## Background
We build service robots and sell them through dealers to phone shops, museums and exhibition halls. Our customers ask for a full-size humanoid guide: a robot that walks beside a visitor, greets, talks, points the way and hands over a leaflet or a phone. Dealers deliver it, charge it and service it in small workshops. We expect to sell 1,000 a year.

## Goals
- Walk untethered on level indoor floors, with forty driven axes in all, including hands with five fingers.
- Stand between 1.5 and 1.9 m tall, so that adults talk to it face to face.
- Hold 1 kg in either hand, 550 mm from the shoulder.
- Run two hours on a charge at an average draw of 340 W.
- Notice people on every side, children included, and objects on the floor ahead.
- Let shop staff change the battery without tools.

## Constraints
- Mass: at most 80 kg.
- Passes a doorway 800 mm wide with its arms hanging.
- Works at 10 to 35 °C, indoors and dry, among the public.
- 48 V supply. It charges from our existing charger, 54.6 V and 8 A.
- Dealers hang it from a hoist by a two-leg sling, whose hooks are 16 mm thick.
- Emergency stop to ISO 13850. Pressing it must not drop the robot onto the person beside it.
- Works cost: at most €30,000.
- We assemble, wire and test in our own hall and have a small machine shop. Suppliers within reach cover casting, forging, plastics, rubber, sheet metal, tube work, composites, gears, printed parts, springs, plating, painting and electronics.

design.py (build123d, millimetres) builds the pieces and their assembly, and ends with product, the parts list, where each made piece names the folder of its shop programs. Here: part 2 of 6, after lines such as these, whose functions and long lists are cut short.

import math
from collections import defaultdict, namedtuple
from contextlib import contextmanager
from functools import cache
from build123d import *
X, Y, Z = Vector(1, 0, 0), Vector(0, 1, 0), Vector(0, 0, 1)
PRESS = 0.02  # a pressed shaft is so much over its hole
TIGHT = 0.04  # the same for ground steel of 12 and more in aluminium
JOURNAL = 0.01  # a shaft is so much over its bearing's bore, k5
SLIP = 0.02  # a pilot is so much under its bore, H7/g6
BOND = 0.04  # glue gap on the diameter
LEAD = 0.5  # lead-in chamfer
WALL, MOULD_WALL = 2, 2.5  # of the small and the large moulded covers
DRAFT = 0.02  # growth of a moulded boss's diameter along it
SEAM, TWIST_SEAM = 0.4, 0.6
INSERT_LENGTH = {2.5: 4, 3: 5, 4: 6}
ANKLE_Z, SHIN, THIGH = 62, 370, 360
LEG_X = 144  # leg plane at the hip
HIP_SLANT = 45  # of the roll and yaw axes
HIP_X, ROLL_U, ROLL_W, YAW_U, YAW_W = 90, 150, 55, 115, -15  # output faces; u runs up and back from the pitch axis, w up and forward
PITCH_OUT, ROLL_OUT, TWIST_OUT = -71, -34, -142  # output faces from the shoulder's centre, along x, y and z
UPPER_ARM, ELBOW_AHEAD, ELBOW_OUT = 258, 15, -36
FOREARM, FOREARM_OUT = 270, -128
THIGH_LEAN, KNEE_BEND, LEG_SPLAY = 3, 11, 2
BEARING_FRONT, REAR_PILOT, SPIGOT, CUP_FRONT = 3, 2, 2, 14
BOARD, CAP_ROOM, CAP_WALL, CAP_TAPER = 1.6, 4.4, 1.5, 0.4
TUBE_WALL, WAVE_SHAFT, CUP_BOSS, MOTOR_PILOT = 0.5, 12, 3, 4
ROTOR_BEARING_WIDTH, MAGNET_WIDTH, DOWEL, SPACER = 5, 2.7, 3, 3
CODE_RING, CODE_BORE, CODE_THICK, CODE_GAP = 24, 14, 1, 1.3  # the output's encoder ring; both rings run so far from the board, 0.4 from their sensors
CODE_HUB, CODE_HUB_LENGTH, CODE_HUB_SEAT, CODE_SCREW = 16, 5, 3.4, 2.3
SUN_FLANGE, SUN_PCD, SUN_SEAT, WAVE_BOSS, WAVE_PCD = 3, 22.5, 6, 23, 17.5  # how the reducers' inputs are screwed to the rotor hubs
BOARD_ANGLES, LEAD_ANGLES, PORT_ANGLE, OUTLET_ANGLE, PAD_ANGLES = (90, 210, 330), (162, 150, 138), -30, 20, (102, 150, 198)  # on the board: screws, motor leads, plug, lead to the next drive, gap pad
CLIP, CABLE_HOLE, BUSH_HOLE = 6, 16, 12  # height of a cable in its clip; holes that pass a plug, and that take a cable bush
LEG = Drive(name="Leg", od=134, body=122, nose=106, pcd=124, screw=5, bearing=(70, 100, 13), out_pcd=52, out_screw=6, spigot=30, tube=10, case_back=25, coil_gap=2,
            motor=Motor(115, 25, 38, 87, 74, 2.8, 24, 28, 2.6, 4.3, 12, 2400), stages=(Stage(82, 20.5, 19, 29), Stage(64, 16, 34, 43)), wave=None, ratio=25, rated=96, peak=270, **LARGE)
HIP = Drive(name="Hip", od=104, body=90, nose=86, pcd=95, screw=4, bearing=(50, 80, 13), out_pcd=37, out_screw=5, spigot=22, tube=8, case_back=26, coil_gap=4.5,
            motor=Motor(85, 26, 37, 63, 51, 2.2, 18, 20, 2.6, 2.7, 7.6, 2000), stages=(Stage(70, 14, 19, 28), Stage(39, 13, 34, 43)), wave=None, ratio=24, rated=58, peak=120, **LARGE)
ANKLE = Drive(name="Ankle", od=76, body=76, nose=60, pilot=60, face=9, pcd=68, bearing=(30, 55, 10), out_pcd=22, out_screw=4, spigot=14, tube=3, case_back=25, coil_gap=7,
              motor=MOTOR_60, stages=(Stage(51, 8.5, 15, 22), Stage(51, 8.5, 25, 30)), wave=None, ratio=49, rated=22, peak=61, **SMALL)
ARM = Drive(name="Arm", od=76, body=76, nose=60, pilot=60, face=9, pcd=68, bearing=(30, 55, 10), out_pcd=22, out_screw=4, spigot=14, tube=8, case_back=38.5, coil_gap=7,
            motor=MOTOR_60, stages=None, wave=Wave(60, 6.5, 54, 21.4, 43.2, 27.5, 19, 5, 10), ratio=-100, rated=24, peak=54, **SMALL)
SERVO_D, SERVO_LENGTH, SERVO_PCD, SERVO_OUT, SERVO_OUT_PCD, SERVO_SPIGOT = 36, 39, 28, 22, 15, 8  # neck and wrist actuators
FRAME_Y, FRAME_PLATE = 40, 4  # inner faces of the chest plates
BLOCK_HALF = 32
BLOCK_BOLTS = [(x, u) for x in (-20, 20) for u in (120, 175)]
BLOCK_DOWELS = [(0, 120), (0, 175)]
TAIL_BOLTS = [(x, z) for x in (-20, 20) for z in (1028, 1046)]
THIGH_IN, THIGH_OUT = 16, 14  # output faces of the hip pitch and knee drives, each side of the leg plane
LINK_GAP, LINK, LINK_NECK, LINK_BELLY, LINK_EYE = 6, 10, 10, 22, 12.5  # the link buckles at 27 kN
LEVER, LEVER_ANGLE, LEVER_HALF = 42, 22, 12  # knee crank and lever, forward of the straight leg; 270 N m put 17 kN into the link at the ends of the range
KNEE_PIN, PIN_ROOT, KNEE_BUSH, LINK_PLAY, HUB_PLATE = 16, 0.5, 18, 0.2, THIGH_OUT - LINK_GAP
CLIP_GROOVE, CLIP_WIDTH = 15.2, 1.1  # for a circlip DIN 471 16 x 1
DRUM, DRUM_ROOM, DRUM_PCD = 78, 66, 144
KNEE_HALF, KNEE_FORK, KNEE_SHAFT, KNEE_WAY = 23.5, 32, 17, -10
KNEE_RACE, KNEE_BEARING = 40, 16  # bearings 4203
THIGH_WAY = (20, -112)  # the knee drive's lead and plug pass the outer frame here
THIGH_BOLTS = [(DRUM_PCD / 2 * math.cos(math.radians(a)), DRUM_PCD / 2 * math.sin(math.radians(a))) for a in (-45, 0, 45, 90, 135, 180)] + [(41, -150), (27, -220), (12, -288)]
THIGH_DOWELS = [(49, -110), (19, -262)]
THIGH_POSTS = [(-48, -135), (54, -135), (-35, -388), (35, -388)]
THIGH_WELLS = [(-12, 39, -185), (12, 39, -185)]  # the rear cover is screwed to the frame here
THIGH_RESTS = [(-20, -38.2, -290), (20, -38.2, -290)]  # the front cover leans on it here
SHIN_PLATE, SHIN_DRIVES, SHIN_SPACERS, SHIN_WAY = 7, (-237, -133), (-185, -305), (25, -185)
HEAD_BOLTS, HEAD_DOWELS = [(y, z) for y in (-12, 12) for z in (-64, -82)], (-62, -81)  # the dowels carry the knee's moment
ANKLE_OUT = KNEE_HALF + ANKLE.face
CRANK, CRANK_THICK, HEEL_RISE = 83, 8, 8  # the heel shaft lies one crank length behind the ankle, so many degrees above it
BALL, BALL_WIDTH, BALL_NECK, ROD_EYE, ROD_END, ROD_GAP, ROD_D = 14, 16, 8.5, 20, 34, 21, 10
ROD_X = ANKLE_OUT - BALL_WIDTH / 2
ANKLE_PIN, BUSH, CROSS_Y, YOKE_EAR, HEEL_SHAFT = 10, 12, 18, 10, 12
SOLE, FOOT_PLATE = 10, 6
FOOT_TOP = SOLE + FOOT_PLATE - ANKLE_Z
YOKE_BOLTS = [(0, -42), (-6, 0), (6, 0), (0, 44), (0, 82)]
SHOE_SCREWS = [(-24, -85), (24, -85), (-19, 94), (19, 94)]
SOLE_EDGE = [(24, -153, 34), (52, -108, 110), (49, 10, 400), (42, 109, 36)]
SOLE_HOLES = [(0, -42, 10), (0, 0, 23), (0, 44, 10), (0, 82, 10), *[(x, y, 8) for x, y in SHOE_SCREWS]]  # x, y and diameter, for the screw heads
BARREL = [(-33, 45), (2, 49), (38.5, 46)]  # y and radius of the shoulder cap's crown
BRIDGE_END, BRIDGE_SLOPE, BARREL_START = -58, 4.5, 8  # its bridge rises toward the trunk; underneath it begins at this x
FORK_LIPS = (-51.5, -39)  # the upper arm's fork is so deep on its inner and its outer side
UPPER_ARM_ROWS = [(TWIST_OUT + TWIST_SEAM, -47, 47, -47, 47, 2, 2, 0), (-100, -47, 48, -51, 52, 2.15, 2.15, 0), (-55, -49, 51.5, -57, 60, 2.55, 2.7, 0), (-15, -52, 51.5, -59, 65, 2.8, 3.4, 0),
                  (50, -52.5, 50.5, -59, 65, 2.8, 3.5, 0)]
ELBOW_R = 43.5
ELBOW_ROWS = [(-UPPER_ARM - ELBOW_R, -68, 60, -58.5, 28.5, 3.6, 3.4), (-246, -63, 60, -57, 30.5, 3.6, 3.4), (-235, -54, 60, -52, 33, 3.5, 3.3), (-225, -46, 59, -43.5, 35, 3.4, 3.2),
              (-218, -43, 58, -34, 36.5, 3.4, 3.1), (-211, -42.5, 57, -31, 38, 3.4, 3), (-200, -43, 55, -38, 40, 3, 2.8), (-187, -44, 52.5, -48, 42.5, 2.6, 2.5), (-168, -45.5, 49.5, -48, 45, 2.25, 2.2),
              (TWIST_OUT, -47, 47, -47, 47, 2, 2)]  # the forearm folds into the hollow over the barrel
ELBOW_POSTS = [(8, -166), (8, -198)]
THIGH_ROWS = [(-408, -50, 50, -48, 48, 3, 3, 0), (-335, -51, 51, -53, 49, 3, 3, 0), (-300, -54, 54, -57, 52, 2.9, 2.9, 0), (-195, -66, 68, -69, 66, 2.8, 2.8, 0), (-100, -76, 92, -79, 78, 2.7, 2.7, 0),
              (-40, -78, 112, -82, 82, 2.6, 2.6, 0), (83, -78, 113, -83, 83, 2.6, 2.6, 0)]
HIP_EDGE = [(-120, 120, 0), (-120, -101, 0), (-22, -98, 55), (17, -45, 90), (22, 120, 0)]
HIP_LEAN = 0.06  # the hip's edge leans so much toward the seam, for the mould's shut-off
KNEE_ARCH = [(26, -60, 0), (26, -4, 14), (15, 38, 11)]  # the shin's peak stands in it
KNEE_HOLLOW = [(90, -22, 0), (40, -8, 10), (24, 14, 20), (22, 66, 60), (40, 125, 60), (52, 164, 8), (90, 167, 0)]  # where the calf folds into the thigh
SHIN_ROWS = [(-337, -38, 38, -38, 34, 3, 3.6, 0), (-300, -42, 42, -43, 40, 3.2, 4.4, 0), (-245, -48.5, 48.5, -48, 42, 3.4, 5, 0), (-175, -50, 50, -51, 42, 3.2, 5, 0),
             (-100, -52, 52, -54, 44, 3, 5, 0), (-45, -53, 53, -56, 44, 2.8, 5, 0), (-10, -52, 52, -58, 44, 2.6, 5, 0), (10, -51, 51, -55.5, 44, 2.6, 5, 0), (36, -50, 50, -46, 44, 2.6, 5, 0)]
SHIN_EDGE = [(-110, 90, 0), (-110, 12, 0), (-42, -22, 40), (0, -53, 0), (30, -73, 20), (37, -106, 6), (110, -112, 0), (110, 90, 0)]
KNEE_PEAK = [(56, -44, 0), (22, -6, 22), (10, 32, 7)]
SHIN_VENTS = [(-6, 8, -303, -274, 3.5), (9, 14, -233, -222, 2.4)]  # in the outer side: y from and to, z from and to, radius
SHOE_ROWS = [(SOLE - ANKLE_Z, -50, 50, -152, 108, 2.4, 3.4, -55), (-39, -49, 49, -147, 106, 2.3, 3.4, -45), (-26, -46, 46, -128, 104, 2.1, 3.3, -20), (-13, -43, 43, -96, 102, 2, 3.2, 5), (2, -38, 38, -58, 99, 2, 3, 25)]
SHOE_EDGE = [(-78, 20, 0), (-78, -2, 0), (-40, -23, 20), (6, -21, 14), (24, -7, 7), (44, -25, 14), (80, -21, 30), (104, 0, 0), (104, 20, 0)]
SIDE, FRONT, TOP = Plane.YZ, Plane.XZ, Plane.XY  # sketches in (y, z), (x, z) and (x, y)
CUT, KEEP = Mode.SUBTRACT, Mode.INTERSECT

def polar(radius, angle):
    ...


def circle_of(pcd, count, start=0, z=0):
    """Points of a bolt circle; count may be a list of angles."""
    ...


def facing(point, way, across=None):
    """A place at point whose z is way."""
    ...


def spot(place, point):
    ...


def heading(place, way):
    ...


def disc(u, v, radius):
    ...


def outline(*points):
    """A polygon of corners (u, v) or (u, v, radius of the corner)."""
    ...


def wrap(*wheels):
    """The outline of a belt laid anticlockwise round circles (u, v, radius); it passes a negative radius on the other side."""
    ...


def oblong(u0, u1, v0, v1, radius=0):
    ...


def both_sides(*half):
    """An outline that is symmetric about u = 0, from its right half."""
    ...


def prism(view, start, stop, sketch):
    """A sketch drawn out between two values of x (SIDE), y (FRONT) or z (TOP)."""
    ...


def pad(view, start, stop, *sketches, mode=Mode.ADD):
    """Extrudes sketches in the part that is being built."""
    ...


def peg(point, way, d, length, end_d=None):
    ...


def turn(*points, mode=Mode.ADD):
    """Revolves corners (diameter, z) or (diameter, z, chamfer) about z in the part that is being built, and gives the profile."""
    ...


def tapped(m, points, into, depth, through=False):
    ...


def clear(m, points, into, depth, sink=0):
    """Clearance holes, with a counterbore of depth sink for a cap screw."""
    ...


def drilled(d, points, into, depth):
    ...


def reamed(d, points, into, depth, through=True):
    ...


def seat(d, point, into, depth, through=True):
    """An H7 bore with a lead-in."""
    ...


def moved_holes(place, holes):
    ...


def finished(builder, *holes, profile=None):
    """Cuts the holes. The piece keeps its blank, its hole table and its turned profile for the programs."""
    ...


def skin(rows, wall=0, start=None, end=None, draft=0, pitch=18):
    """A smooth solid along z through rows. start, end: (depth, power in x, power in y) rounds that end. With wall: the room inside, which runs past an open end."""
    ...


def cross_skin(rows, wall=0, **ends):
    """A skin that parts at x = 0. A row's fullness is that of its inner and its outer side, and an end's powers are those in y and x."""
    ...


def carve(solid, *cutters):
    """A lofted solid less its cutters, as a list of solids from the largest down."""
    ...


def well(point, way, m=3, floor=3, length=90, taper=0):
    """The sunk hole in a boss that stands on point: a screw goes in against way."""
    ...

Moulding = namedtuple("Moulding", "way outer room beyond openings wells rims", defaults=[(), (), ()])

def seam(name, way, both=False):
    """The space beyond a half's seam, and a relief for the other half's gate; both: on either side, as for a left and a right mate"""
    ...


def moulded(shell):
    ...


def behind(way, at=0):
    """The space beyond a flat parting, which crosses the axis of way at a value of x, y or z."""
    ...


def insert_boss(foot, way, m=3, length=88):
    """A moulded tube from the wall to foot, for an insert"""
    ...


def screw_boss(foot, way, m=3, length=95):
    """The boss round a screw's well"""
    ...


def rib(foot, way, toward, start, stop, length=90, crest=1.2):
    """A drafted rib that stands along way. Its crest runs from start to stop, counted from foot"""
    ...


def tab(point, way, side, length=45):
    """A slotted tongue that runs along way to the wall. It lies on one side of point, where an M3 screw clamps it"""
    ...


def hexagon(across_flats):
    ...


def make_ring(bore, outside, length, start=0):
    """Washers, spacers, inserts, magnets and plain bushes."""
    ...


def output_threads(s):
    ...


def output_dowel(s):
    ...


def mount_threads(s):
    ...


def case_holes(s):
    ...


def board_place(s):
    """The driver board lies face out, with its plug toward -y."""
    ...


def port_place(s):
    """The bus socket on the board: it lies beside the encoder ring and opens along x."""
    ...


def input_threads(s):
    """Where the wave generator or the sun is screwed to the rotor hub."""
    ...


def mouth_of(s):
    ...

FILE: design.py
def make_encoder_hub(s):
    """Carries the output's encoder ring and comes off by a set screw. Its flared lip keeps the cable off the tube's edge."""
    seat_d, mouth, end = CODE_BORE - BOND, mouth_of(s), -CODE_HUB_LENGTH
    bore = [(s.tube, end), (s.tube, 0)] if s is ANKLE else [(mouth + 5, end), (mouth + 2, end + 0.5), (mouth, -CODE_HUB_SEAT - 0.2), (mouth, -CODE_HUB_SEAT), (s.tube + BOND, -CODE_HUB_SEAT), (s.tube + BOND, 0, 0.3)]
    with BuildPart() as hub:
        profile = turn((seat_d, 0, 0.2), (seat_d, -CODE_THICK), (CODE_HUB, -CODE_THICK), (CODE_HUB, end, LEAD), *bore)
        return finished(hub, tapped(2, [(0, CODE_HUB / 2, -CODE_SCREW)], -Y, (CODE_HUB - s.tube) / 2 + 0.4, through=True), profile=profile)


def make_set_screw(m, length):
    with BuildPart() as screw:
        turn((0, -length), (m, -length, 0.12 * m), (m, 0), (0, 0))
        pad(TOP, -0.6 * m, 0, hexagon(0.45 * m), mode=CUT)
    return screw.part


def make_end_cap(s):
    """Its rim is z = 0. Three bosses press the board onto its spacers and its gap pad."""
    board, floor, half = s.skirt + BOARD, s.skirt + BOARD + CAP_ROOM, s.port.pitch
    over = Pos(0, 0, s.board_front - s.skirt) * board_place(s)
    with BuildPart() as cap:
        turn((s.cap - 2 * CAP_WALL, 0), (s.cap, 0), (s.cap - CAP_TAPER, -floor - CAP_WALL, 1), (CODE_HUB + 2, -floor - CAP_WALL, 1), (CODE_HUB + 2, -floor), (s.cap - 2 * CAP_WALL - CAP_TAPER, -floor))
        fillet(cap.edges().filter_by(GeomType.CIRCLE).filter_by_position(Axis.Z, -floor - 0.01, 0.01 - floor).sort_by(SortBy.RADIUS)[-1], CAP_WALL / 2)
        for foot in cap_bosses(s):
            add(peg(foot, -Z, 7, floor - board, 7.2))
            add(well(foot, -Z, 2.5, CAP_WALL, 5, 0.03), mode=CUT)
        add(prism(TOP, -0.3, 10, oblong(-0.5, s.cap, -s.cap, s.port.width / 2 + 0.5)).moved(over * port_place(s)), mode=CUT)  # for socket and plug
        add(prism(TOP, -10 - s.skirt, 0, oblong(-0.5, s.port.socket + 0.5, -s.cap, 0)).moved(over * port_place(s)), mode=CUT)  # the skirt passes the socket
        add(prism(TOP, BOARD, 10, oblong(0, s.cap, 1 - half, half - 1)).moved(over * Rot(0, 0, OUTLET_ANGLE)), mode=CUT)  # for the lead to the next drive
    return cap.part


def cap_bosses(s):
    return [spot(Pos(0, 0, s.board_front - s.skirt) * board_place(s), p) for p in circle_of(s.board_pcd, BOARD_ANGLES, z=BOARD)]


def socket_pins(s):
    """Plus, minus and the CAN pair of the bus socket, on the board."""
    first = s.port.width / 2 - s.port.pitch / 2
    return [tuple(spot(port_place(s), p))[:2] for p in ((3, first), (3, first - s.port.pitch), (3, 2.4 - s.port.width / 2), (5, 2.4 - s.port.width / 2))]


def outlet_pins(s):
    """The same of the lead to the next drive."""
    half = s.port.pitch / 2 - 0.4
    return [tuple(spot(Rot(0, 0, OUTLET_ANGLE), (s.lead_r - u, v)))[:2] for u, v in ((0.5, half), (0.5, -half), (half + 1.6, 1), (half + 1.6, -1))]


def make_driver_board(s):
    with BuildPart() as board:
        pad(TOP, 0, BOARD, disc(0, 0, s.cap / 2 - 2))
        Hole(s.board_hole / 2)
        with Locations(circle_of(s.board_pcd, BOARD_ANGLES)):
            Hole(1.35)
        with Locations(circle_of(2 * s.lead_r, LEAD_ANGLES)):
            Hole(lead_hole(s) / 2)
        with Locations(socket_pins(s)[:2] + outlet_pins(s)[:2]):
            Hole(s.port.hole / 2)
    return board.part


def make_gap_pad(s):
    """Under the board; it leads the transistors' heat into the motor housing."""
    with BuildPart() as sheet:
        pad(TOP, -SPACER, 0, disc(0, 0, s.cap / 2 - 2.5))
        pad(TOP, -SPACER, 0, outline((0, 0), *[polar(s.cap, a) for a in PAD_ANGLES]), mode=KEEP)
        pad(TOP, -SPACER, 0, disc(0, 0, s.code / 2 + 1), outline(*[polar(s.lead_r - 2, a) for a in (LEAD_ANGLES[0] + 5, LEAD_ANGLES[1], LEAD_ANGLES[2] - 5)], polar(s.cap, LEAD_ANGLES[2]), polar(s.cap, LEAD_ANGLES[0])), mode=CUT)
    return sheet.part


def lead_hole(s):
    return 1.8 if s.family == "Small" else 2.8


def socket_key(port):
    half, top = port.width / 2 - 0.8, port.height - 0.7
    return outline((-half, 0.7, 1.6), (half, 0.7, 0.6), (half, top, 0.6), (-half, top, 1.6))


def make_bus_socket(port):
    """Keyed, lying socket for 48 V and CAN."""
    with BuildPart() as socket:
        pad(SIDE, 0, port.socket, oblong(-port.width / 2, port.width / 2, 0, port.height, 0.5))
        pad(SIDE, port.socket - port.entry - 0.2, port.socket, socket_key(port), mode=CUT)
    return socket.part


def make_bus_plug(port):
    with BuildPart() as plug:
        pad(SIDE, port.socket - port.entry, port.socket, socket_key(port))
        pad(SIDE, port.socket, port.socket + port.plug - port.entry, oblong(-port.width / 2, port.width / 2, 0, port.height, port.height / 2 - 0.2))
    return plug.part


def make_cable_clip():
    with BuildPart() as clip:
        pad(FRONT, -4, 4, wrap((-7, 0, 0), (7, 0, 0), (0, CLIP, 4)))
        pad(FRONT, -4, 4, disc(0, CLIP, 2.7), mode=CUT)
    return clip.part


def make_rotor_magnet(s):
    """A multipole ring on a steel hub. Its field dies away within a millimetre, so the two encoders don't see each other."""
    back = CODE_THICK - MAGNET_WIDTH
    with BuildPart() as ring:
        turn((s.shaft + BOND, 0), (s.shaft + 2.5, 0), (s.shaft + 2.5, back), (s.code, back), (s.code, -MAGNET_WIDTH), (s.shaft + BOND, -MAGNET_WIDTH))
    return ring.part


def make_stator(s):
    """Stack, end windings and phase leads; z = 0 is the stack's face on the shoulder."""
    m = s.motor
    tall, outer, inner = (m.length - m.stack) / 2, m.od - 2 * m.rim, m.gap_d + 2.6
    with BuildPart() as stator:
        turn((m.gap_d, 0), (inner, 0), (inner, -tall, 1), (outer, -tall, 1), (outer, 0), (m.od, 0), (m.od, m.stack), (outer, m.stack),
             (outer, m.stack + tall, 1), (inner, m.stack + tall, 1), (inner, m.stack), (m.gap_d, m.stack))
        with Locations((0, 0, m.stack + tall)), PolarLocations((outer + inner) / 4, m.slots):
            Box((outer - inner) / 2 + 2, 1, 1.5 * tall, mode=CUT)
        for way in [heading(board_place(s), polar(1, angle)) for angle in LEAD_ANGLES]:
            add(peg(way * s.lead_r - Z * (tall - 1.6), -Z, m.wire, s.board_front + BOARD - s.stack_back - tall + 1.6))
            if s.lead_r < inner / 2:
                with Locations(facing((0, 0, 0), Z, way) * Pos(s.lead_r, 0, 1.1 - tall)):
                    Box(inner / 2 + 2 - s.lead_r, m.wire - 0.4, 1.6, align=(Align.MIN, Align.CENTER, Align.CENTER))
    return stator.part


def make_rotor(s):
    m = s.motor
    with BuildPart() as rotor:
        turn((m.bore, -2), (m.gap_d - 1.2, -2), (m.gap_d - 1.2, m.stack + 2), (m.bore, m.stack + 2))
        with Locations((0, 0, m.stack / 2)), PolarLocations(m.gap_d / 2 - 0.6, m.poles):
            Box(4, 0.5, m.stack + 4, mode=CUT)
    return rotor.part


def make_circular_spline(s):
    w = s.wave
    front = -CUP_FRONT - w.cup
    with BuildPart() as ring:
        turn((w.pitch_d + 0.1, front), (w.od, front, 0.3), (w.od, front - w.width, 0.3), (w.pitch_d + 0.1, front - w.width))
        return finished(ring, clear(3, circle_of(w.pcd, 6, 0, front), -Z, w.width))


def make_flexspline(s):
    w, top = s.wave, -CUP_FRONT
    with BuildPart() as cup:
        turn((w.boss_bore, top), (w.boss, top), (w.boss, top - 0.5), (w.pitch_d, top - 0.5, 1.5), (w.pitch_d, top - w.cup - w.width), (w.pitch_d - 1.4, top - w.cup - w.width),
             (w.pitch_d - 1.4, top - 1.1, 1.2), (w.boss, top - 1.1), (w.boss, top - CUP_BOSS), (w.boss_bore, top - CUP_BOSS))
        return finished(cup, clear(w.boss_screw, circle_of(w.boss_pcd, 6, 30, top), -Z, CUP_BOSS))


def make_wave_generator(s):
    w = s.wave
    front, d = -CUP_FRONT - w.cup, w.pitch_d - 1.5
    back, foot = front - w.width, 2 - s.stack_front
    with BuildPart() as plug:
        turn((WAVE_SHAFT, front), (d, front, LEAD), (d, back), (d - 3, back), (d - 3, back + 2), (d - 8, back + 2), (d - 8, back), (WAVE_BOSS, back), (WAVE_BOSS, foot), (WAVE_SHAFT, foot, 0.3))
        return finished(plug, clear(2.5, [h.at for h in input_threads(s)], Z, front - foot))


def make_ring_gear(s):
    """The planetary reducer's case, with the rings of both stages. In the large drives the first stage lies inside the rotor."""
    slow, fast = s.stages
    race, pilot = s.bearing[1], s.motor.od
    if s is ANKLE:
        rear = [(pilot, -fast.back - 1.5, 0.3), (14, -fast.back - 1.5), (14, -fast.back - 0.3), (fast.ring, -fast.back - 0.3)]
    else:
        rear = [(pilot, -s.case_back - MOTOR_PILOT, 0.3), (pilot - 4, -s.case_back - MOTOR_PILOT), (pilot - 4, -s.case_back - 1.5), (slow.ring + 6, -s.case_back - 1.5),
                (slow.ring + 6, -slow.back - 1.8), (fast.ring + 5, -slow.back - 1.8), (fast.ring + 5, -fast.back - 1.5),
                (18, -fast.back - 1.5), (18, -fast.back - 0.3), (fast.ring, -fast.back - 0.3), (fast.ring, -slow.back - 0.3), (slow.ring, -slow.back - 0.3)]
    with BuildPart() as case:
        turn((race, -s.case_front, 0.3), (s.od, -s.case_front, 0.3), (s.od, -s.case_back, 0.3), (pilot, -s.case_back), *rear,
             (slow.ring, -s.bearing_back - 1), (race - 3, -s.bearing_back - 1), (race - 3, -s.bearing_back), (race, -s.bearing_back))
        return finished(case, mount_threads(s), case_holes(s))


def make_planet_carrier(s):
    """The reducer's output, with the planets of both stages drawn as their pitch cylinders"""
    (slow, fast), journal = s.stages, s.bearing[0]
    with BuildPart() as carrier:
        turn((0, SPIGOT), (s.spigot - SLIP, SPIGOT, LEAD), (s.spigot - SLIP, 0), (journal + JOURNAL, 0, LEAD), (journal + JOURNAL, -s.bearing_back), (journal + 8, -s.bearing_back), (journal + 8, -slow.front),
             (slow.sun - 0.4, -slow.front), (slow.sun - 0.4, 2.5 - fast.front), (fast.ring - 6, 2.5 - fast.front), (fast.ring - 6, -fast.front), (0, -fast.front))
        for stage in s.stages:
            pad(TOP, -stage.back, -stage.front, *[disc(x, y, (stage.ring - stage.sun) / 4 - 0.1) for x, y, _ in circle_of((stage.ring + stage.sun) / 2, 3, 90)])
        turn((0, SPIGOT), (s.tube + BOND, SPIGOT), (s.tube + BOND, -CUP_FRONT), (s.hub_bore, -CUP_FRONT), (s.hub_bore, -fast.front), (0, -fast.front), mode=CUT)
        return finished(carrier, output_threads(s), [h._replace(d=DOWEL + BOND) for h in output_dowel(s)])


def make_sun(s):
    fast, bore, foot = s.stages[1], s.hub_bore, SUN_SEAT - s.stack_back
    with BuildPart() as sun:
        turn((bore, -fast.front - 0.3), (fast.sun, -fast.front - 0.3, 0.3), (fast.sun, foot + SUN_FLANGE), (SUN_PCD + 5.5, foot + SUN_FLANGE), (SUN_PCD + 5.5, foot, 0.3),
             (fast.sun, foot), (fast.sun, foot - 5, LEAD), (bore, foot - 5))
        return finished(sun, clear(3, [h.at for h in input_threads(s)], Z, SUN_FLANGE))


def front_mount(s, place):
    """Holes of a ring that takes a drive by its nose."""
    return moved_holes(place, seat(s.nose, (0, 0, -s.face), Z, s.ring) + clear(s.screw, circle_of(s.pcd, s.count, s.mount_start, s.ring - s.face), -Z, s.ring, s.screw + 0.2))


def rear_mount(s, place):
    """Holes of a ring that takes a drive by its back."""
    return moved_holes(place, seat(s.pilot, (0, 0, -s.back), -Z, s.ring) + clear(s.screw, circle_of(s.pcd, s.count, 0, -s.back), -Z, s.ring))


def output_mount(s, place, thick, sink=0):
    """Holes of a plate on a drive's output: pilot, six screws, and a dowel hole each way round."""
    screws = clear(s.out_screw, circle_of(s.out_pcd, 6, 0, thick), -Z, thick, sink) if sink else clear(s.out_screw, circle_of(s.out_pcd, 6), Z, thick)
    dowels = drilled(DOWEL + 0.1, circle_of(s.out_pcd, 2, 90), Z, thick) if not sink or s is LEG else reamed(DOWEL + 0.02, circle_of(s.out_pcd, 2, 90), Z, 3.1, through=False)
    pilot = seat(s.spigot, (0, 0, 0), Z, SPIGOT + 0.5, through=False) if s is ANKLE else seat(s.spigot, (0, 0, 0), Z, thick)
    return moved_holes(place, pilot + screws + dowels)


def servo_threads():
    return tapped(3, circle_of(SERVO_PCD, 4, 45, -SERVO_LENGTH), Z, 7)


def horn_threads():
    return tapped(3, circle_of(SERVO_OUT_PCD, 4, 45), -Z, 6)


def make_servo_case():
    with BuildPart() as case:
        turn((0, -9.05), (SERVO_OUT + 0.1, -9.05), (SERVO_OUT + 0.1, -2), (SERVO_D, -2, 1), (SERVO_D, -SERVO_LENGTH, LEAD), (0, -SERVO_LENGTH))
        pad(TOP, 8 - SERVO_LENGTH, 12 - SERVO_LENGTH, oblong(-5, 5, 14, 20), oblong(-5, 5, -20, -14), mode=CUT)  # bus sockets, in and out
        return finished(case, servo_threads())


def make_servo_output():
    with BuildPart() as horn:
        turn((0, 1.5), (SERVO_SPIGOT - SLIP, 1.5, 0.3), (SERVO_SPIGOT - SLIP, 0), (SERVO_OUT, 0, 0.3), (SERVO_OUT, -9), (0, -9))
        return finished(horn, horn_threads())


def servo_mount(place, thick, sink=0):
    return moved_holes(place, clear(3, circle_of(SERVO_PCD, 4, 45, -SERVO_LENGTH - thick), Z, thick, sink))


def horn_mount(place, thick, sink=0):
    screws = clear(3, circle_of(SERVO_OUT_PCD, 4, 45, thick), -Z, thick, sink) if sink else clear(3, circle_of(SERVO_OUT_PCD, 4, 45), Z, thick)
    return moved_holes(place, reamed(SERVO_SPIGOT, [(0, 0, 0)], Z, thick) + screws)


def make_insert(m):
    return make_ring(m, m + 1, INSERT_LENGTH[m], -INSERT_LENGTH[m])


# ================================================================ hips, in (x, u, w)
ROLL_DRIVE = facing((HIP_X, ROLL_U, ROLL_W), -Z)
YAW_DRIVE = facing((HIP_X, YAW_U, YAW_W), -Y, Z)
PITCH_DRIVE = facing((LEG_X - THIGH_IN, 0, 0), X)
HIP_BASE = 12  # thickness of the plates on the roll and yaw outputs
ROLL_RING, SADDLE, SADDLE_END = 58, 18, -40  # radius of the roll bracket's ring; depth and lower end of the saddle that stiffens it
SADDLE_WEB, SADDLE_NOTCH, SADDLE_CORNER = 3.5, 23, 8.5  # the saddle is so shallow, so far each side, under the roll output's screws
YAW_FACE, YAW_HALF = LEG_X - THIGH_IN - LEG.face, 30  # the pitch drive's seat on the yaw bracket, and half the width of its base
YAW_NECK, YAW_NECK_START, YAW_FILLET = 3.5, 70, 3  # the bracket is so much thicker from there to its corner
DRUM_RISE, DRUM_FLOOR = 10.5, 3.6  # a drum's end stands so far over the drive's end cap, and its screws' heads so far
DRUM_VENTS, DRUM_VENT_PCD, DRUM_VENT = 24, 137, 4  # air leaves the hip pitch motor's cooling ribs by these holes
DRUMS = {"Leg": [(156, 15.5, 0), (153.5, 48, 10), (129, 54, -3), (127, 72, 5), (100, 75, -8), (90, LEG.end + DRUM_RISE, 9)],  # diameter, depth from the output face, radius of the corner
         "Hip": [(97, 68, 0), (94, HIP.end + DRUM_RISE, 7)]}
PELVIS_W = ROLL_W + HIP.face  # upper face of the pelvis plate


def hip_angles():
    """Roll, yaw and pitch that lean a leg in by LEG_SPLAY and forward by THIGH_LEAN."""
    thigh = Rot(-HIP_SLANT, 0, 0) * Rot(0, LEG_SPLAY, 0) * Rot(HIP_SLANT - THIGH_LEAN, 0, 0)
    x, y, z = (heading(thigh, way) for way in (X, Y, Z))
    return [math.degrees(a) for a in (math.atan2(x.Y, x.X), -math.asin(x.Z), -math.atan2(y.Z, z.Z))]


def swung(point, axis, angle):
    return Pos(Vector(point)) * Location((0, 0, 0), tuple(axis), angle) * Pos(-Vector(point))


def hip_height():
    roll, yaw, pitch = hip_angles()
    ankle = (Rot(HIP_SLANT, 0, 0) * swung(ROLL_DRIVE.position, Z, roll) * swung(YAW_DRIVE.position, Y, yaw) * Pos(LEG_X, 0, 0) * Rot(-HIP_SLANT - pitch, 0, 0)
             * Pos(0, 0, -THIGH) * Rot(KNEE_BEND, 0, 0) * Pos(0, 0, -SHIN))
    return ANKLE_Z - ankle.position.Z


HIPS = Pos(0, 0, hip_height()) * Rot(HIP_SLANT, 0, 0)


def make_pelvis_plate():
    under = PELVIS_W - HIP.ring
    with BuildPart() as plate:
        pad(TOP, under, PELVIS_W, wrap((HIP_X, ROLL_U, 55), (0, ROLL_U + 102, -60), (-HIP_X, ROLL_U, 55), (0, ROLL_U - 104, -60)))
        return finished(plate, front_mount(HIP, ROLL_DRIVE), front_mount(HIP, Pos(-2 * HIP_X, 0, 0) * ROLL_DRIVE),
                        clear(6, [(x, u, under) for x, u in BLOCK_BOLTS], Z, HIP.ring, 4.5), reamed(5, [(x, u, under) for x, u in BLOCK_DOWELS], Z, HIP.ring))


def make_pelvis_block():
    """Joins the slanted pelvis plate to the upright chest plates"""
    low, high = (spot(HIPS, (0, u, PELVIS_W)) for u in (108, 188))
    with BuildPart() as block:
        pad(SIDE, -BLOCK_HALF, BLOCK_HALF, outline((low.Y, low.Z, 2), (high.Y, high.Z, 2), (FRAME_Y, 1012, 12), (FRAME_Y, 1055, 2), (-FRAME_Y, 1055, 2), (-FRAME_Y, 1008, 6)))
        pad(SIDE, -BLOCK_HALF, BLOCK_HALF, outline((24, 944, 9), (52, 974, 9), (22, 1004, 12), (22, 1042, 9), (-22, 1042, 9), (-22, 1010, 9)), mode=CUT)
        return finished(block, moved_holes(HIPS, tapped(6, [(x, u, PELVIS_W) for x, u in BLOCK_BOLTS], Z, 13.5) + reamed(5, [(x, u, PELVIS_W) for x, u in BLOCK_DOWELS], Z, 8, through=False)),
                        *[tapped(5, [(x, s * FRAME_Y, z) for x, z in TAIL_BOLTS], Y * -s, 10) for s in (-1, 1)], tapped(3, [(BLOCK_HALF, y, 1049) for y in (-12, 12)], -X, 7))


def make_hip_roll_bracket():
    face, under = YAW_U + HIP.face, ROLL_W - HIP_BASE
    with BuildPart() as bracket:
        pad(FRONT, face - HIP.ring, face + SADDLE, wrap((HIP_X, YAW_W, ROLL_RING), (HIP_X + 40, under, 0), (HIP_X + 40, ROLL_W, 0), (HIP_X - 40, ROLL_W, 0), (HIP_X - 40, under, 0)))
        pad(FRONT, face, face + SADDLE, disc(HIP_X, YAW_W, HIP.od / 2 + 0.5), oblong(0, 2 * HIP_X, YAW_W - ROLL_RING, SADDLE_END), mode=CUT)  # leaves the saddle round the drive's flange
        pad(FRONT, face + SADDLE_WEB, face + SADDLE, oblong(HIP_X - SADDLE_NOTCH, HIP_X + SADDLE_NOTCH, YAW_W, under, SADDLE_CORNER), mode=CUT)
        pad(TOP, under, ROLL_W, outline((HIP_X - 40, face), (HIP_X + 40, face), (HIP_X + 40, ROLL_U + 40, 40), (HIP_X - 40, ROLL_U + 40, 40)))
        return finished(bracket, front_mount(HIP, YAW_DRIVE), output_mount(HIP, ROLL_DRIVE, HIP_BASE))


def make_hip_yaw_bracket():
    base, inside, low, high = YAW_U - HIP_BASE, YAW_FACE - YAW_NECK, YAW_W - YAW_HALF, YAW_W + YAW_HALF
    with BuildPart() as bracket:
        pad(SIDE, inside, YAW_FACE + LEG.ring, wrap((0, 0, 70), (base, low, 0), (YAW_U, low, 0), (YAW_U, high, 0), (base, high + 20, -20)))
        pad(SIDE, inside, YAW_FACE, oblong(-80, YAW_NECK_START, -80, 80), mode=CUT)
        pad(FRONT, base, YAW_U, outline((inside, low), (inside, high), (HIP_X - YAW_HALF, high, YAW_HALF), (HIP_X - YAW_HALF, low, YAW_HALF)))
        pad(TOP, low, high, outline((inside + 1, base + 1), (inside - 5, base + 1), (inside - 5, base), (inside, base, YAW_FILLET), (inside, base - 5), (inside + 1, base - 5)))
        return finished(bracket, front_mount(LEG, PITCH_DRIVE), output_mount(HIP, YAW_DRIVE, HIP_BASE))


def drum_feet(s):
    return [Vector(p.X, p.Y, -s.end) for p in cap_bosses(s)]


def drum_moulding(s):
    """The black drum over a hip drive's tail, its board and its plug. The end cap's screws hold it; the lead leaves by a window."""
    flank, floor = DRUMS[s.name], s.end + DRUM_RISE
    bodies = []
    for wall in (0, WALL):
        (d, rim, _), *rest = flank
        with BuildPart() as body:
            revolve(outline((0, wall - rim), (d / 2 - wall, wall - rim), *[(d / 2 - wall, wall - depth, abs(r - wall)) for d, depth, r in rest], (0, wall - floor)).moved(FRONT.location), Axis.Z)
        bodies.append(body.part)
    outer, room = bodies
    half = s.port.width / 2 + 1
    window = prism(TOP, -1, 30, outline((s.port.socket + 8, -half, 3), (s.od, -half - 6), (s.od, half + 6), (s.port.socket + 8, half, 3))).moved(board_place(s) * port_place(s))
    wells = [window, *[well(p, -Z, 2.5, DRUM_FLOOR, taper=DRAFT) for p in drum_feet(s)]]
    wells += [peg(p, -Z, DRUM_VENT, floor) for p in circle_of(DRUM_VENT_PCD, DRUM_VENTS, z=-rim - 10) if s is LEG]
    return Moulding(-Z, outer, carve(room, [screw_boss(p, -Z, 2.5) for p in drum_feet(s)])[0], behind(-Z, -rim), wells=wells)


def make_drum(s):
    return moulded(drum_moulding(s))


# ================================================================ thigh, from the hip pitch axis
KNEE_DRIVE = facing((THIGH_OUT, 0, 0), -X)
THIGH_FACE = THIGH_OUT + LEG.face
LEVER_AT = (0, *polar(LEVER, 90 + LEVER_ANGLE))


def make_thigh_frame(side):
    """The inner (-1) or outer (1) half of the thigh; the knee link runs between them"""
    fork, neck, land = 62 - THIGH, 82 - THIGH, Vector(THIGH_WELLS[side > 0])
    with BuildPart() as frame:
        pad(SIDE, 0, side * KNEE_FORK, wrap((0, 0, DRUM), (-104, -130, -60), (-30, -290, 8), (0, -THIGH, 20), (44, -312, -30), (116, -112, -60)))
        pad(SIDE, 0, side * KNEE_FORK, oblong(land.Y, land.Y + 30, land.Z - 30, land.Z + 15, 9), mode=CUT)
        pad(SIDE, side * THIGH_FACE, side * KNEE_FORK, oblong(-90, 90, neck, 90), mode=CUT)
        pad(SIDE, 0, side * (KNEE_HALF + 1), oblong(-90, 90, -400, fork), mode=CUT)
        pad(SIDE, side * KNEE_HALF, side * KNEE_FORK, disc(0, -THIGH, 12))
        pad(SIDE, 0, side * LINK_GAP, outline((-58, 0), (-58, -400), (0, -400), (0, neck, 20), (42, -100, 20), (42, 0)), disc(0, 0, DRUM_ROOM), mode=CUT)
        if side > 0:
            pad(SIDE, 0, THIGH_FACE - LEG.ring, disc(0, 0, DRUM_ROOM + 1.5), mode=CUT)
            pad(SIDE, 9, THIGH_FACE, outline((-44, -82, 9), (-36, -134, 9), (36, -134, 9), (46, -82, 9)), mode=CUT)
            pad(SIDE, 9, KNEE_FORK, oblong(KNEE_WAY - 5, KNEE_WAY + 5, fork - 6, neck + 16, 4.5), mode=CUT)  # way for the harness
        else:
            pad(SIDE, -THIGH_FACE, -THIGH_IN, oblong(-90, 90, -135, 90), mode=CUT)
            pad(SIDE, 0, HUB_PLATE - THIGH_IN, disc(0, 0, LEVER + LINK_EYE + 2), mode=CUT)  # clears the crank pin's end
        pad(SIDE, side * 9, side * THIGH_FACE, outline((-38, -142, 9), (-36, -206, 9), (22, -206, 9), (35, -142, 9)), outline((-35, -212, 9), (-33, -272, 9), (9, -272, 9), (21, -212, 9)), mode=CUT)
        knee = seat(KNEE_SHAFT + JOURNAL + SLIP, (side * KNEE_HALF, 0, -THIGH), X * side, KNEE_FORK - KNEE_HALF)
        knee += reamed(4, [(0, y, z) for y, z in THIGH_DOWELS], X * side, THIGH_FACE if side > 0 else 6.5, through=side > 0)  # the reamer sizes each pair together, through the outer half
        knee += tapped(4, [land], -Y, 8.5)
        if side < 0:
            return finished(frame, knee, output_mount(LEG, facing((-THIGH_IN, 0, 0), X), HUB_PLATE, 5.5), tapped(4, [(0, y, z) for y, z in THIGH_BOLTS], -X, 9.5))
        return finished(frame, knee, front_mount(LEG, KNEE_DRIVE), drilled(24, [(9, *THIGH_WAY)], -X, 9 - LINK_GAP),
                        *[clear(4, [(x := THIGH_FACE if z > neck else KNEE_FORK, y, z)], -X, x, x - 17) for y, z in THIGH_BOLTS])


def crank_pin(stock=0):
    """Corners (diameter, z) of the knee crank's pin, from its shoulder to its end. Its root is ground to a radius."""
    shoulder, groove, d = THIGH_OUT - LINK / 2 - LINK_PLAY, THIGH_OUT + LINK / 2 + LINK_PLAY, KNEE_PIN + 2 * stock
    end = groove + CLIP_WIDTH + 1.3
    ground = [(d, groove), (CLIP_GROOVE, groove), (CLIP_GROOVE, groove + CLIP_WIDTH), (d, groove + CLIP_WIDTH), (d, end - 0.7), (d - 0.8, end)]
    root = KNEE_PIN + 2 * PIN_ROOT
    return [(root, shoulder), (root, shoulder + PIN_ROOT), (d, shoulder + PIN_ROOT), (d, end)] if stock else [(d, shoulder, PIN_ROOT), *ground]


def make_knee_crank(stock=0):
    """On the knee drive's output, its arm along y. The hub clamps the thrust ring all round; the pin is one with it, hardened and ground"""
    pin = crank_pin(stock)
    with BuildPart() as crank:
        pad(TOP, 0, HUB_PLATE, wrap((0, 0, LEG.bearing[0] / 2 + 3), (0, LEVER, LINK_EYE + 2)))
        revolve(outline((0, HUB_PLATE), (LINK_EYE - 1, HUB_PLATE), (LINK_EYE - 1, pin[0][1]), *[(d / 2, *more) for d, *more in pin], (0, pin[-1][1])).moved(Pos(0, LEVER) * FRONT.location), Axis((0, LEVER, 0), Z))
        return finished(crank, output_mount(LEG, Location(), HUB_PLATE, 5.5))


def make_link_bush():
    with BuildPart() as bush:
        turn((KNEE_PIN + 0.04, 0, 0.3), (KNEE_BUSH, 0), (KNEE_BUSH, LINK), (KNEE_PIN + 0.04, LINK, 0.3))
    return bush.part


def make_circlip():
    with BuildPart() as clip:
        pad(TOP, 0, 1, disc(0, -0.5, 9.3), oblong(-4.5, 4.5, 5, 11.3, 1.5))
        pad(TOP, 0, 1, disc(0, 0, CLIP_GROOVE / 2), oblong(-0.8, 0.8, 0, 12), disc(-2.6, 9.3, 0.85), disc(2.6, 9.3, 0.85), mode=CUT)
    return clip.part


def make_lever_pin():
    """Pressed through both ears of the knee's lever, up to its head"""
    with BuildPart() as pin:
        return finished(pin, profile=turn((0, -1.5), (KNEE_PIN + 3, -1.5, 0.3), (KNEE_PIN + 3, 0), (KNEE_PIN, 0), (KNEE_PIN, 2 * LEVER_HALF, 1), (0, 2 * LEVER_HALF)))


def make_knee_link():
    """A fish-bellied strut; its necks clear the knee shaft. Its upper eye is the origin"""
    neck, belly = LINK_NECK / 2 + 20, 200 - LINK_BELLY / 2
    flank = [(-neck, -21, -20), (-neck, -40, -20), (belly, -THIGH / 3, 200), (belly, -2 * THIGH / 3, 200), (-neck, 40 - THIGH, -20), (-neck, 21 - THIGH, -20)]
    with BuildPart() as link:
        pad(SIDE, -LINK / 2, LINK / 2, wrap((0, 0, LINK_EYE), *flank, (0, -THIGH, LINK_EYE), *[(-y, z, r) for y, z, r in reversed(flank)]))
        return finished(link, *[seat(KNEE_BUSH - TIGHT, (LINK / 2, 0, z), -X, LINK) for z in (0, -THIGH)])


def make_knee_shaft():
    """Both bearings' inner rings stop on its collar"""
    d, collar = KNEE_SHAFT + JOURNAL, KNEE_HALF - KNEE_BEARING
    with BuildPart() as shaft:
        profile = turn((0, -KNEE_FORK), (d, -KNEE_FORK, 1), (d, -collar), (KNEE_SHAFT + 3, -collar), (KNEE_SHAFT + 3, collar), (d, collar), (d, KNEE_FORK, 1), (0, KNEE_FORK))
        return finished(shaft, *[tapped(6, [(0, 0, s * KNEE_FORK)], Z * -s, 13) for s in (-1, 1)], profile=profile)


THIGH_ENDS = dict(start=(48, 3, 2), end=(83, 2.6, 2), draft=1.5)


@cache
def thigh_skin():
    return skin(THIGH_ROWS, **THIGH_ENDS), skin(THIGH_ROWS, MOULD_WALL, **THIGH_ENDS)


def thigh_moulding(side):
    """The front (-1) or rear (1) thigh cover."""
    outer, room = thigh_skin()
    way, knee = Y * side, Pos(0, 0, -THIGH)
    hip = Solid.make_loft([outline(*HIP_EDGE).moved(Pos((70 - y) * HIP_LEAN, side * y, (y - 70) * HIP_LEAN) * FRONT.location).outer_wire() for y in (-5, 100)], ruled=True)
    beyond = seam("thigh", way).fuse(hip)
    if side < 0:
        bosses = [insert_boss((x, 0, z), way, 4) for x, z in THIGH_POSTS] + [peg(p, way, 3.2, 30, 3.2 + DRAFT * 30) for p in THIGH_RESTS]
        return Moulding(way, outer, carve(room, bosses)[0], beyond, [knee * prism(FRONT, -100, 5, both_sides(*KNEE_ARCH))])
    feet, (half, low, _) = [(x, 0, z) for x, z in THIGH_POSTS] + THIGH_WELLS, KNEE_ARCH[0]
    return Moulding(way, outer, carve(room, [screw_boss(p, way, 4) for p in feet])[0], beyond, [knee * prism(FRONT, -5, 100, oblong(-half, half, low, 10))],
                    [well(p, way, 4, taper=DRAFT) for p in feet], [knee * prism(SIDE, -200, 200, outline(*KNEE_HOLLOW))])


@cache
def make_thigh_cover(side):
    return moulded(thigh_moulding(side))


# ================================================================ shin, from the knee axis
def make_knee_head():
    """The top of the shin: bearing boss and forked lever"""
    _, y, z = LEVER_AT
    with BuildPart() as head:
        pad(SIDE, -KNEE_HALF, KNEE_HALF, wrap((0, 0, 25), (-30, -26, -10), (-17, -87, 3), (17, -87, 3), (30, -26, -10)))
        pad(SIDE, -LEVER_HALF, LEVER_HALF, wrap((y, z, LINK_EYE), (-30, 0, 10), (-37, -31, 3), (0, -34, 0), (0, 0, 20)))
        pad(FRONT, -60, 60, oblong(-LINK / 2 - 0.3, LINK / 2 + 0.3, -16, 70, 4.5), mode=CUT)
        return finished(head, *[seat(KNEE_RACE - PRESS, (s * KNEE_HALF, 0, 0), X * -s, KNEE_BEARING, through=False) + tapped(5, [(s * KNEE_HALF, *p) for p in HEAD_BOLTS], X * -s, 11) for s in (-1, 1)],
                        drilled(32, [(KNEE_HALF - KNEE_BEARING, 0, 0)], -X, 2 * (KNEE_HALF - KNEE_BEARING)), seat(KNEE_PIN - TIGHT, (-LEVER_HALF, y, z), X, 2 * LEVER_HALF),
                        *[reamed(8, [(s * KNEE_HALF, 0, w) for w in HEAD_DOWELS], X * -s, 9, through=False) for s in (-1, 1)])


def make_shin_plate():
    """Both sides of the shin: the ankle drives are clamped between two of them, and their ends are the ankle's fork."""
    lower, upper = SHIN_DRIVES
    outside = KNEE_HALF + SHIN_PLATE
    with BuildPart() as plate:
        pad(SIDE, KNEE_HALF, outside, wrap((14, -61, 6), (-14, -61, 6), (0, upper, 38), (0, lower, 38), (-52, -305, -30), (0, -SHIN, 14), (52, -305, -30), (0, lower, 38), (0, upper, 38)))
        return finished(plate, *[front_mount(ANKLE, facing((ANKLE_OUT, 0, z), X, Z)) for z in SHIN_DRIVES], clear(5, [(outside, *p) for p in HEAD_BOLTS], -X, SHIN_PLATE, 4),
                        clear(4, [(outside, y, z) for y in (-9, 9) for z in SHIN_SPACERS], -X, SHIN_PLATE, 4.2), seat(BUSH, (KNEE_HALF, 0, -SHIN), X, SHIN_PLATE),
                        drilled(CABLE_HOLE, [(outside, s * SHIN_WAY[0], SHIN_WAY[1]) for s in (-1, 1)], -X, SHIN_PLATE), reamed(8 + SLIP, [(outside, 0, z) for z in HEAD_DOWELS], -X, SHIN_PLATE))


def make_shin_spacer():
    with BuildPart() as spacer:
        Box(2 * KNEE_HALF, 30, 10)
        return finished(spacer, *[tapped(4, [(s * KNEE_HALF, y, 0) for y in (-9, 9)], X * -s, 9) for s in (-1, 1)], clear(3, [(0, 15, 0)], -Y, 30))


def make_ankle_crank():
    with BuildPart() as crank:
        pad(TOP, 0, CRANK_THICK, wrap((0, 0, 17), (CRANK, 0, 11)))
        return finished(crank, output_mount(ANKLE, Location(), CRANK_THICK, 4), tapped(6, [(CRANK, 0, 0)], Z, CRANK_THICK, through=True))


def make_ankle_rod(centres):
    """Runs down from the upper ball's centre."""
    with BuildPart() as rod:
        profile = turn((0, -ROD_GAP), (ROD_D, -ROD_GAP, LEAD), (ROD_D, ROD_GAP - centres, LEAD), (0, ROD_GAP - centres))
        return finished(rod, tapped(6, [(0, 0, -ROD_GAP)], -Z, 16), tapped(6, [(0, 0, ROD_GAP - centres)], Z, 16), profile=profile)


def make_rod_end():
    with BuildPart() as eye:
        pad(SIDE, -2.75, 2.75, disc(0, 0, ROD_EYE / 2))
        turn((0, -9), (5, -9), (6, -13), (6, -ROD_END, 0.7), (0, -ROD_END))
        Sphere(BALL / 2 + 0.03, rotation=(0, 90, 0), mode=CUT)
    return eye.part

def make_rod_end_ball():
    with BuildPart() as ball:
        Sphere(BALL / 2)
        Cylinder(BALL_NECK / 2, BALL_WIDTH)
        Hole(3)
    return ball.part


@cache
def shin_skin():
    return skin(SHIN_ROWS, draft=1), skin(SHIN_ROWS, WALL, draft=1)


def shin_vents():
    return [prism(SIDE, 36, 70, oblong(*vent)) for vent in SHIN_VENTS]


def shin_moulding(side):
    """The front (-1) cover, which rises to a peak before the knee, or the rear (1) one."""
    outer, room = shin_skin()
    way, edge = Y * side, prism(SIDE, -110, 110, outline(*SHIN_EDGE))
    feet = [(0, 15 * side, z) for z in SHIN_SPACERS]
    if side < 0:
        return Moulding(way, outer, carve(room, [insert_boss(p, way) for p in feet])[0], seam("shin rear", way, True), [edge.cut(prism(FRONT, -120, -30, both_sides(*KNEE_PEAK)))])
    spine = prism(FRONT, ANKLE.od / 2 + SEAM, 60, oblong(-28, 28, -290, -112, 6))  # thickens the calf, which leans on the drives when it is knocked
    slots = [prism(SIDE, s * (ANKLE_OUT - 1), s * (ANKLE_OUT + CRANK_THICK + 1), outline((8, z - 36), (50, z - 85), (50, z + 85), (8, z + 36))) for s, z in zip((1, -1), SHIN_DRIVES)]
    low = SHIN_DRIVES[0]  # where the outer slot leaves the calf its lip is cut back square
    slots[0] = slots[0].fuse(prism(SIDE, ANKLE_OUT, 60, outline((20, low - 50), (50, low - 85), (50, low + 10))))
    notch, vent = shin_vents()
    return Moulding(way, outer, carve(room, [screw_boss(p, way) for p in feet], spine)[0], seam("shin front", way, True), [notch], [*slots, vent, *[well(p, way, floor=5, taper=DRAFT) for p in feet]], [edge])


@cache
def make_shin_cover(side):
    return moulded(shin_moulding(side))


# ================================================================ foot, from the ankle's centre
HEEL = (0, *polar(CRANK, HEEL_RISE))


def make_ankle_cross():
    half = KNEE_HALF - 1.1
    with BuildPart() as cross:
        pad(TOP, -9, 9, both_sides((9, -CROSS_Y, 1), (9, -9, 4.5), (half, -9, 1), (half, 9, 1), (9, 9, 4.5), (9, CROSS_Y, 1)))
        return finished(cross, reamed(ANKLE_PIN - PRESS, [(0, -CROSS_Y, 0)], Y, 2 * CROSS_Y), *[tapped(8, [(s * half, 0, 0)], X * -s, 12) for s in (-1, 1)])


def make_shoulder_screw(d, length, m, thread, head_d, head, key):
    """z = 0 is the end of the shoulder."""
    with BuildPart() as screw:
        turn((0, -thread), (m, -thread, 0.1 * m), (m, 0), (d, 0), (d, length), (head_d, length), (head_d, length + head, 0.1 * m), (0, length + head))
        pad(TOP, length + 0.3 * head, length + head, hexagon(key), mode=CUT)
    return screw.part


def make_foot_yoke():
    inner, base, bridge = CROSS_Y + 1.1, FOOT_TOP + 12, FOOT_TOP + 16
    _, y, z = HEEL
    with BuildPart() as yoke:
        pad(SIDE, -12, 12, outline((-50, FOOT_TOP), (y + 10, FOOT_TOP), (y + 10, z + 10, 10), (y - 10, z + 10, 10), (y - 10, bridge, 7), (inner + YOKE_EAR, bridge, 7), (inner + YOKE_EAR, 12), (inner, 12),
                                   (inner, base, 7), (-inner, base, 7), (-inner, 12), (-inner - YOKE_EAR, 12), (-inner - YOKE_EAR, base, 7), (-50, base, 2)))
        return finished(yoke, reamed(BUSH, [(0, -inner - YOKE_EAR, 0)], Y, 2 * (inner + YOKE_EAR)), seat(HEEL_SHAFT, (12, y, z), -X, 24),
                        *[tapped(5, [(u, v, FOOT_TOP)], Z, 12, through=v < inner) for u, v in YOKE_BOLTS])


def make_heel_shaft():
    """Pressed into the yoke up to its collar."""
    half = ROD_X - BALL_WIDTH / 2
    with BuildPart() as shaft:
        profile = turn((0, -half), (HEEL_SHAFT + TIGHT, -half, 1), (HEEL_SHAFT + TIGHT, 12), (HEEL_SHAFT + 3, 12), (HEEL_SHAFT + 3, 13.5, 0.3), (HEEL_SHAFT, 13.5), (HEEL_SHAFT, half, 1), (0, half))
        return finished(shaft, tapped(6, [(0, 0, half)], -Z, 11), tapped(6, [(0, 0, -half)], Z, 11), profile=profile)


def make_foot_plate():
    with BuildPart() as plate:
        pad(TOP, FOOT_TOP - FOOT_PLATE, FOOT_TOP, wrap((0, -122, 22), (0, -70, 44), (0, 10, 43), (17, 91, 9), (-17, 91, 9), (0, 10, 43), (0, -70, 44)))
        return finished(plate, clear(5, [(x, y, FOOT_TOP) for x, y in YOKE_BOLTS], -Z, FOOT_PLATE), clear(4, [(x, y, FOOT_TOP) for x, y in SHOE_SCREWS], -Z, FOOT_PLATE))


def make_sole():
    with BuildPart() as sole:
        pad(TOP, -ANKLE_Z, SOLE - ANKLE_Z, both_sides(*SOLE_EDGE))
        pad(TOP, -ANKLE_Z, SOLE - ANKLE_Z, *[disc(x, y, d / 2) for x, y, d in SOLE_HOLES], mode=CUT)
    return sole.part


def shoe_moulding():
    feet = [Vector(x, y, FOOT_TOP) for x, y in SHOE_SCREWS]
    room = carve(skin(SHOE_ROWS, WALL), [insert_boss(p, Z, 4, 60) for p in feet], [rib(p, Z, Y, 3.5, 20) for p in feet if p.Y > 0])[0]
    return Moulding(Z, skin(SHOE_ROWS), room, behind(Z, SOLE - ANKLE_Z), rims=[prism(SIDE, -100, 100, outline(*SHOE_EDGE))])


def make_shoe():
    return moulded(shoe_moulding())


# ================================================================ arm, from the shoulder's centre
SHOULDER_PITCH_DRIVE = facing((PITCH_OUT, 0, 0), X)
SHOULDER_ROLL_DRIVE = facing((0, ROLL_OUT, 0), -Y)
TWIST_DRIVE = facing((0, 0, TWIST_OUT), -Z)
ELBOW_AT = (0, -ELBOW_AHEAD, -UPPER_ARM)
ELBOW_DRIVE = facing((ELBOW_OUT, 0, 0), -X)  # from the elbow
FOREARM_DRIVE = facing((0, ELBOW_AHEAD, FOREARM_OUT), -Z, Y)  # from the elbow
CHEEK, CHEEK_SCREW = 8, (-14, 19)  # plates on the arm drives' outputs; the screw in the elbow's inner cheek
UPPER_ARM_POSTS, UPPER_ARM_LUGS = [(s * 36, 0, -57.5) for s in (-1, 1)], [(s * 14, ROLL_OUT - CHEEK, -51) for s in (-1, 1)]
SHOULDER_TABS = [(x, ROLL_OUT + ARM.back, z) for x, z, _ in circle_of(ARM.pcd, (-60, 0, 60))]  # on the roll drive's rear face
CUFF_POSTS, CUFF_LUG = [(0, ELBOW_AHEAD + s * 33.5, -50.5) for s in (-1, 1)], (ELBOW_OUT - CHEEK, *CHEEK_SCREW)  # all but the cheek's screw
CUFF_SCREWS, ELBOW_FLOOR, ELBOW_POST = (30, 20), 4, 30  # lengths that bring the heads up to the skin; the standoffs that carry the elbow's outer cover


def make_shoulder_bracket():
    face, top = ROLL_OUT + ARM.face, PITCH_OUT + CHEEK
    with BuildPart() as bracket:
        pad(FRONT, face - ARM.ring, face, wrap((0, 0, 39), (top, 33, 0), (PITCH_OUT, 33, 0), (PITCH_OUT, -33, 0), (top, -33, 0)))
        pad(SIDE, PITCH_OUT, top, outline((face, -33), (33, -33, 33), (33, 33, 33), (face, 33)))
        return finished(bracket, front_mount(ARM, SHOULDER_ROLL_DRIVE), output_mount(ARM, SHOULDER_PITCH_DRIVE, CHEEK))


def barrel(wall):
    """The crowned body round the roll drive, whose flanks run on toward the trunk."""
    def profile(radius):
        high = radius / math.cos(math.radians(BRIDGE_SLOPE)) + (70 + wall) * math.tan(math.radians(BRIDGE_SLOPE))
        return wrap((0, 0, radius), (-70 - wall, high, 0), (-70 - wall, -high, 0))

    shifts = (Pos(0, wall, 0) * Rot(0, 0, 0.6), Location(), Pos(0, wall / 10, 0) * Rot(0, 0, -0.6))  # the ends have draft; the room leaves a skirt in front, and is open behind
    return Solid.make_loft([profile(r - wall).moved(Pos(0, y, 0) * shift * FRONT.location).outer_wire() for (y, r), shift in zip(BARREL, shifts)])


def shoulder_cap_moulding():
    pilot = peg((0, 0, 0), Y, ARM.pilot + 0.6, 50)
    beyond = prism(FRONT, -100, 100, outline((BRIDGE_END, 120), (-150, 120), (-150, -120), (BARREL_START, -120), (BARREL_START, -30), (BRIDGE_END, 30)))
    bracket = prism(FRONT, BARREL[0][0] - 1, 0, wrap((0, 0, 40), (-80, 41, 0), (-80, -41, 0)))
    return Moulding(X, barrel(0), carve(barrel(WALL), [tab(p, X, Y).cut(pilot) for p in SHOULDER_TABS])[0], beyond, [bracket])


@cache
def make_shoulder_cap():
    return moulded(shoulder_cap_moulding())


def make_upper_arm_bracket():
    face = TWIST_OUT + ARM.back
    with BuildPart() as bracket:
        pad(TOP, face, face + ARM.ring, wrap((0, 0, 38), (-19, ROLL_OUT - CHEEK, 0), (19, ROLL_OUT - CHEEK, 0)))
        pad(FRONT, ROLL_OUT - CHEEK, ROLL_OUT, both_sides((19, face), (19, 19, 19)))
        return finished(bracket, rear_mount(ARM, TWIST_DRIVE), output_mount(ARM, SHOULDER_ROLL_DRIVE, CHEEK), clear(3, UPPER_ARM_LUGS, Y, CHEEK))


def steady_ribs(way, centre_y, d, heights, crest=1.2):
    """Ribs by which a cover leans on the drive inside it"""
    return [rib(Vector(0, centre_y, z) - way, way, way.cross(Z), -80, 80, crest=crest).cut(peg((0, centre_y, z - 5), Z, d + 0.8, 10)) for z in heights]


@cache
def upper_arm_skin():
    return [skin(UPPER_ARM_ROWS, wall, end=(50, 2, 3.2), draft=1) for wall in (0, WALL)]


def upper_arm_moulding(side):
    """The front (-1) or rear (1) half; their round cheeks close the shoulder cap's ends."""
    outer, room = upper_arm_skin()
    way, front, back = Y * side, BARREL[0][0] - 1, BARREL[-1][0] + 1
    inner, outside = (prism(SIDE, 0, s * 70, outline((front, 70), (front, lip + 3, 14), (0, lip), (back, lip + 3, 14), (back, 70))) for s, lip in zip((-1, 1), FORK_LIPS))
    bosses = [screw_boss(p, way) for p in UPPER_ARM_POSTS] if side > 0 else [insert_boss(p, way) for p in UPPER_ARM_POSTS + UPPER_ARM_LUGS]
    room = carve(room, steady_ribs(way, 0, ARM.od, (-83, -97)) + bosses)[0]
    return Moulding(way, outer, room, seam("upper arm", way), [inner.fuse(outside)], [well(p, way, taper=DRAFT) for p in UPPER_ARM_POSTS if side > 0])


@cache
def make_upper_arm_cover(side):
    return moulded(upper_arm_moulding(side))


def make_elbow_bracket():
    face, under = ELBOW_OUT + ARM.face, TWIST_OUT - CHEEK
    with BuildPart() as bracket:
        pad(SIDE, face - ARM.ring, face, wrap((-ELBOW_AHEAD, -UPPER_ARM, 38.5), (20, under, 0), (20, TWIST_OUT, 0), (-20, TWIST_OUT, 0), (-20, under, 0), (-26, -208, -10)))
        pad(TOP, under, TWIST_OUT, outline((face, -20), (20, -20, 20), (20, 20, 20), (face, 20)))
        return finished(bracket, front_mount(ARM, Pos(ELBOW_AT) * ELBOW_DRIVE), output_mount(ARM, TWIST_DRIVE, CHEEK), clear(3, [(face - ARM.ring, y, z) for y, z in ELBOW_POSTS], X, ARM.ring))


@cache
def elbow_skin(side):
    return [cross_skin(ELBOW_ROWS, wall, start=(ELBOW_R, 2, 3.5, side * DRAFT * 0.6), pitch=6) for wall in (0, WALL)]


def elbow_feet(side):
    face = ELBOW_OUT + ARM.face
    return [Vector(face + ELBOW_POST if side > 0 else face - ARM.ring, y, z) for y, z in ELBOW_POSTS]
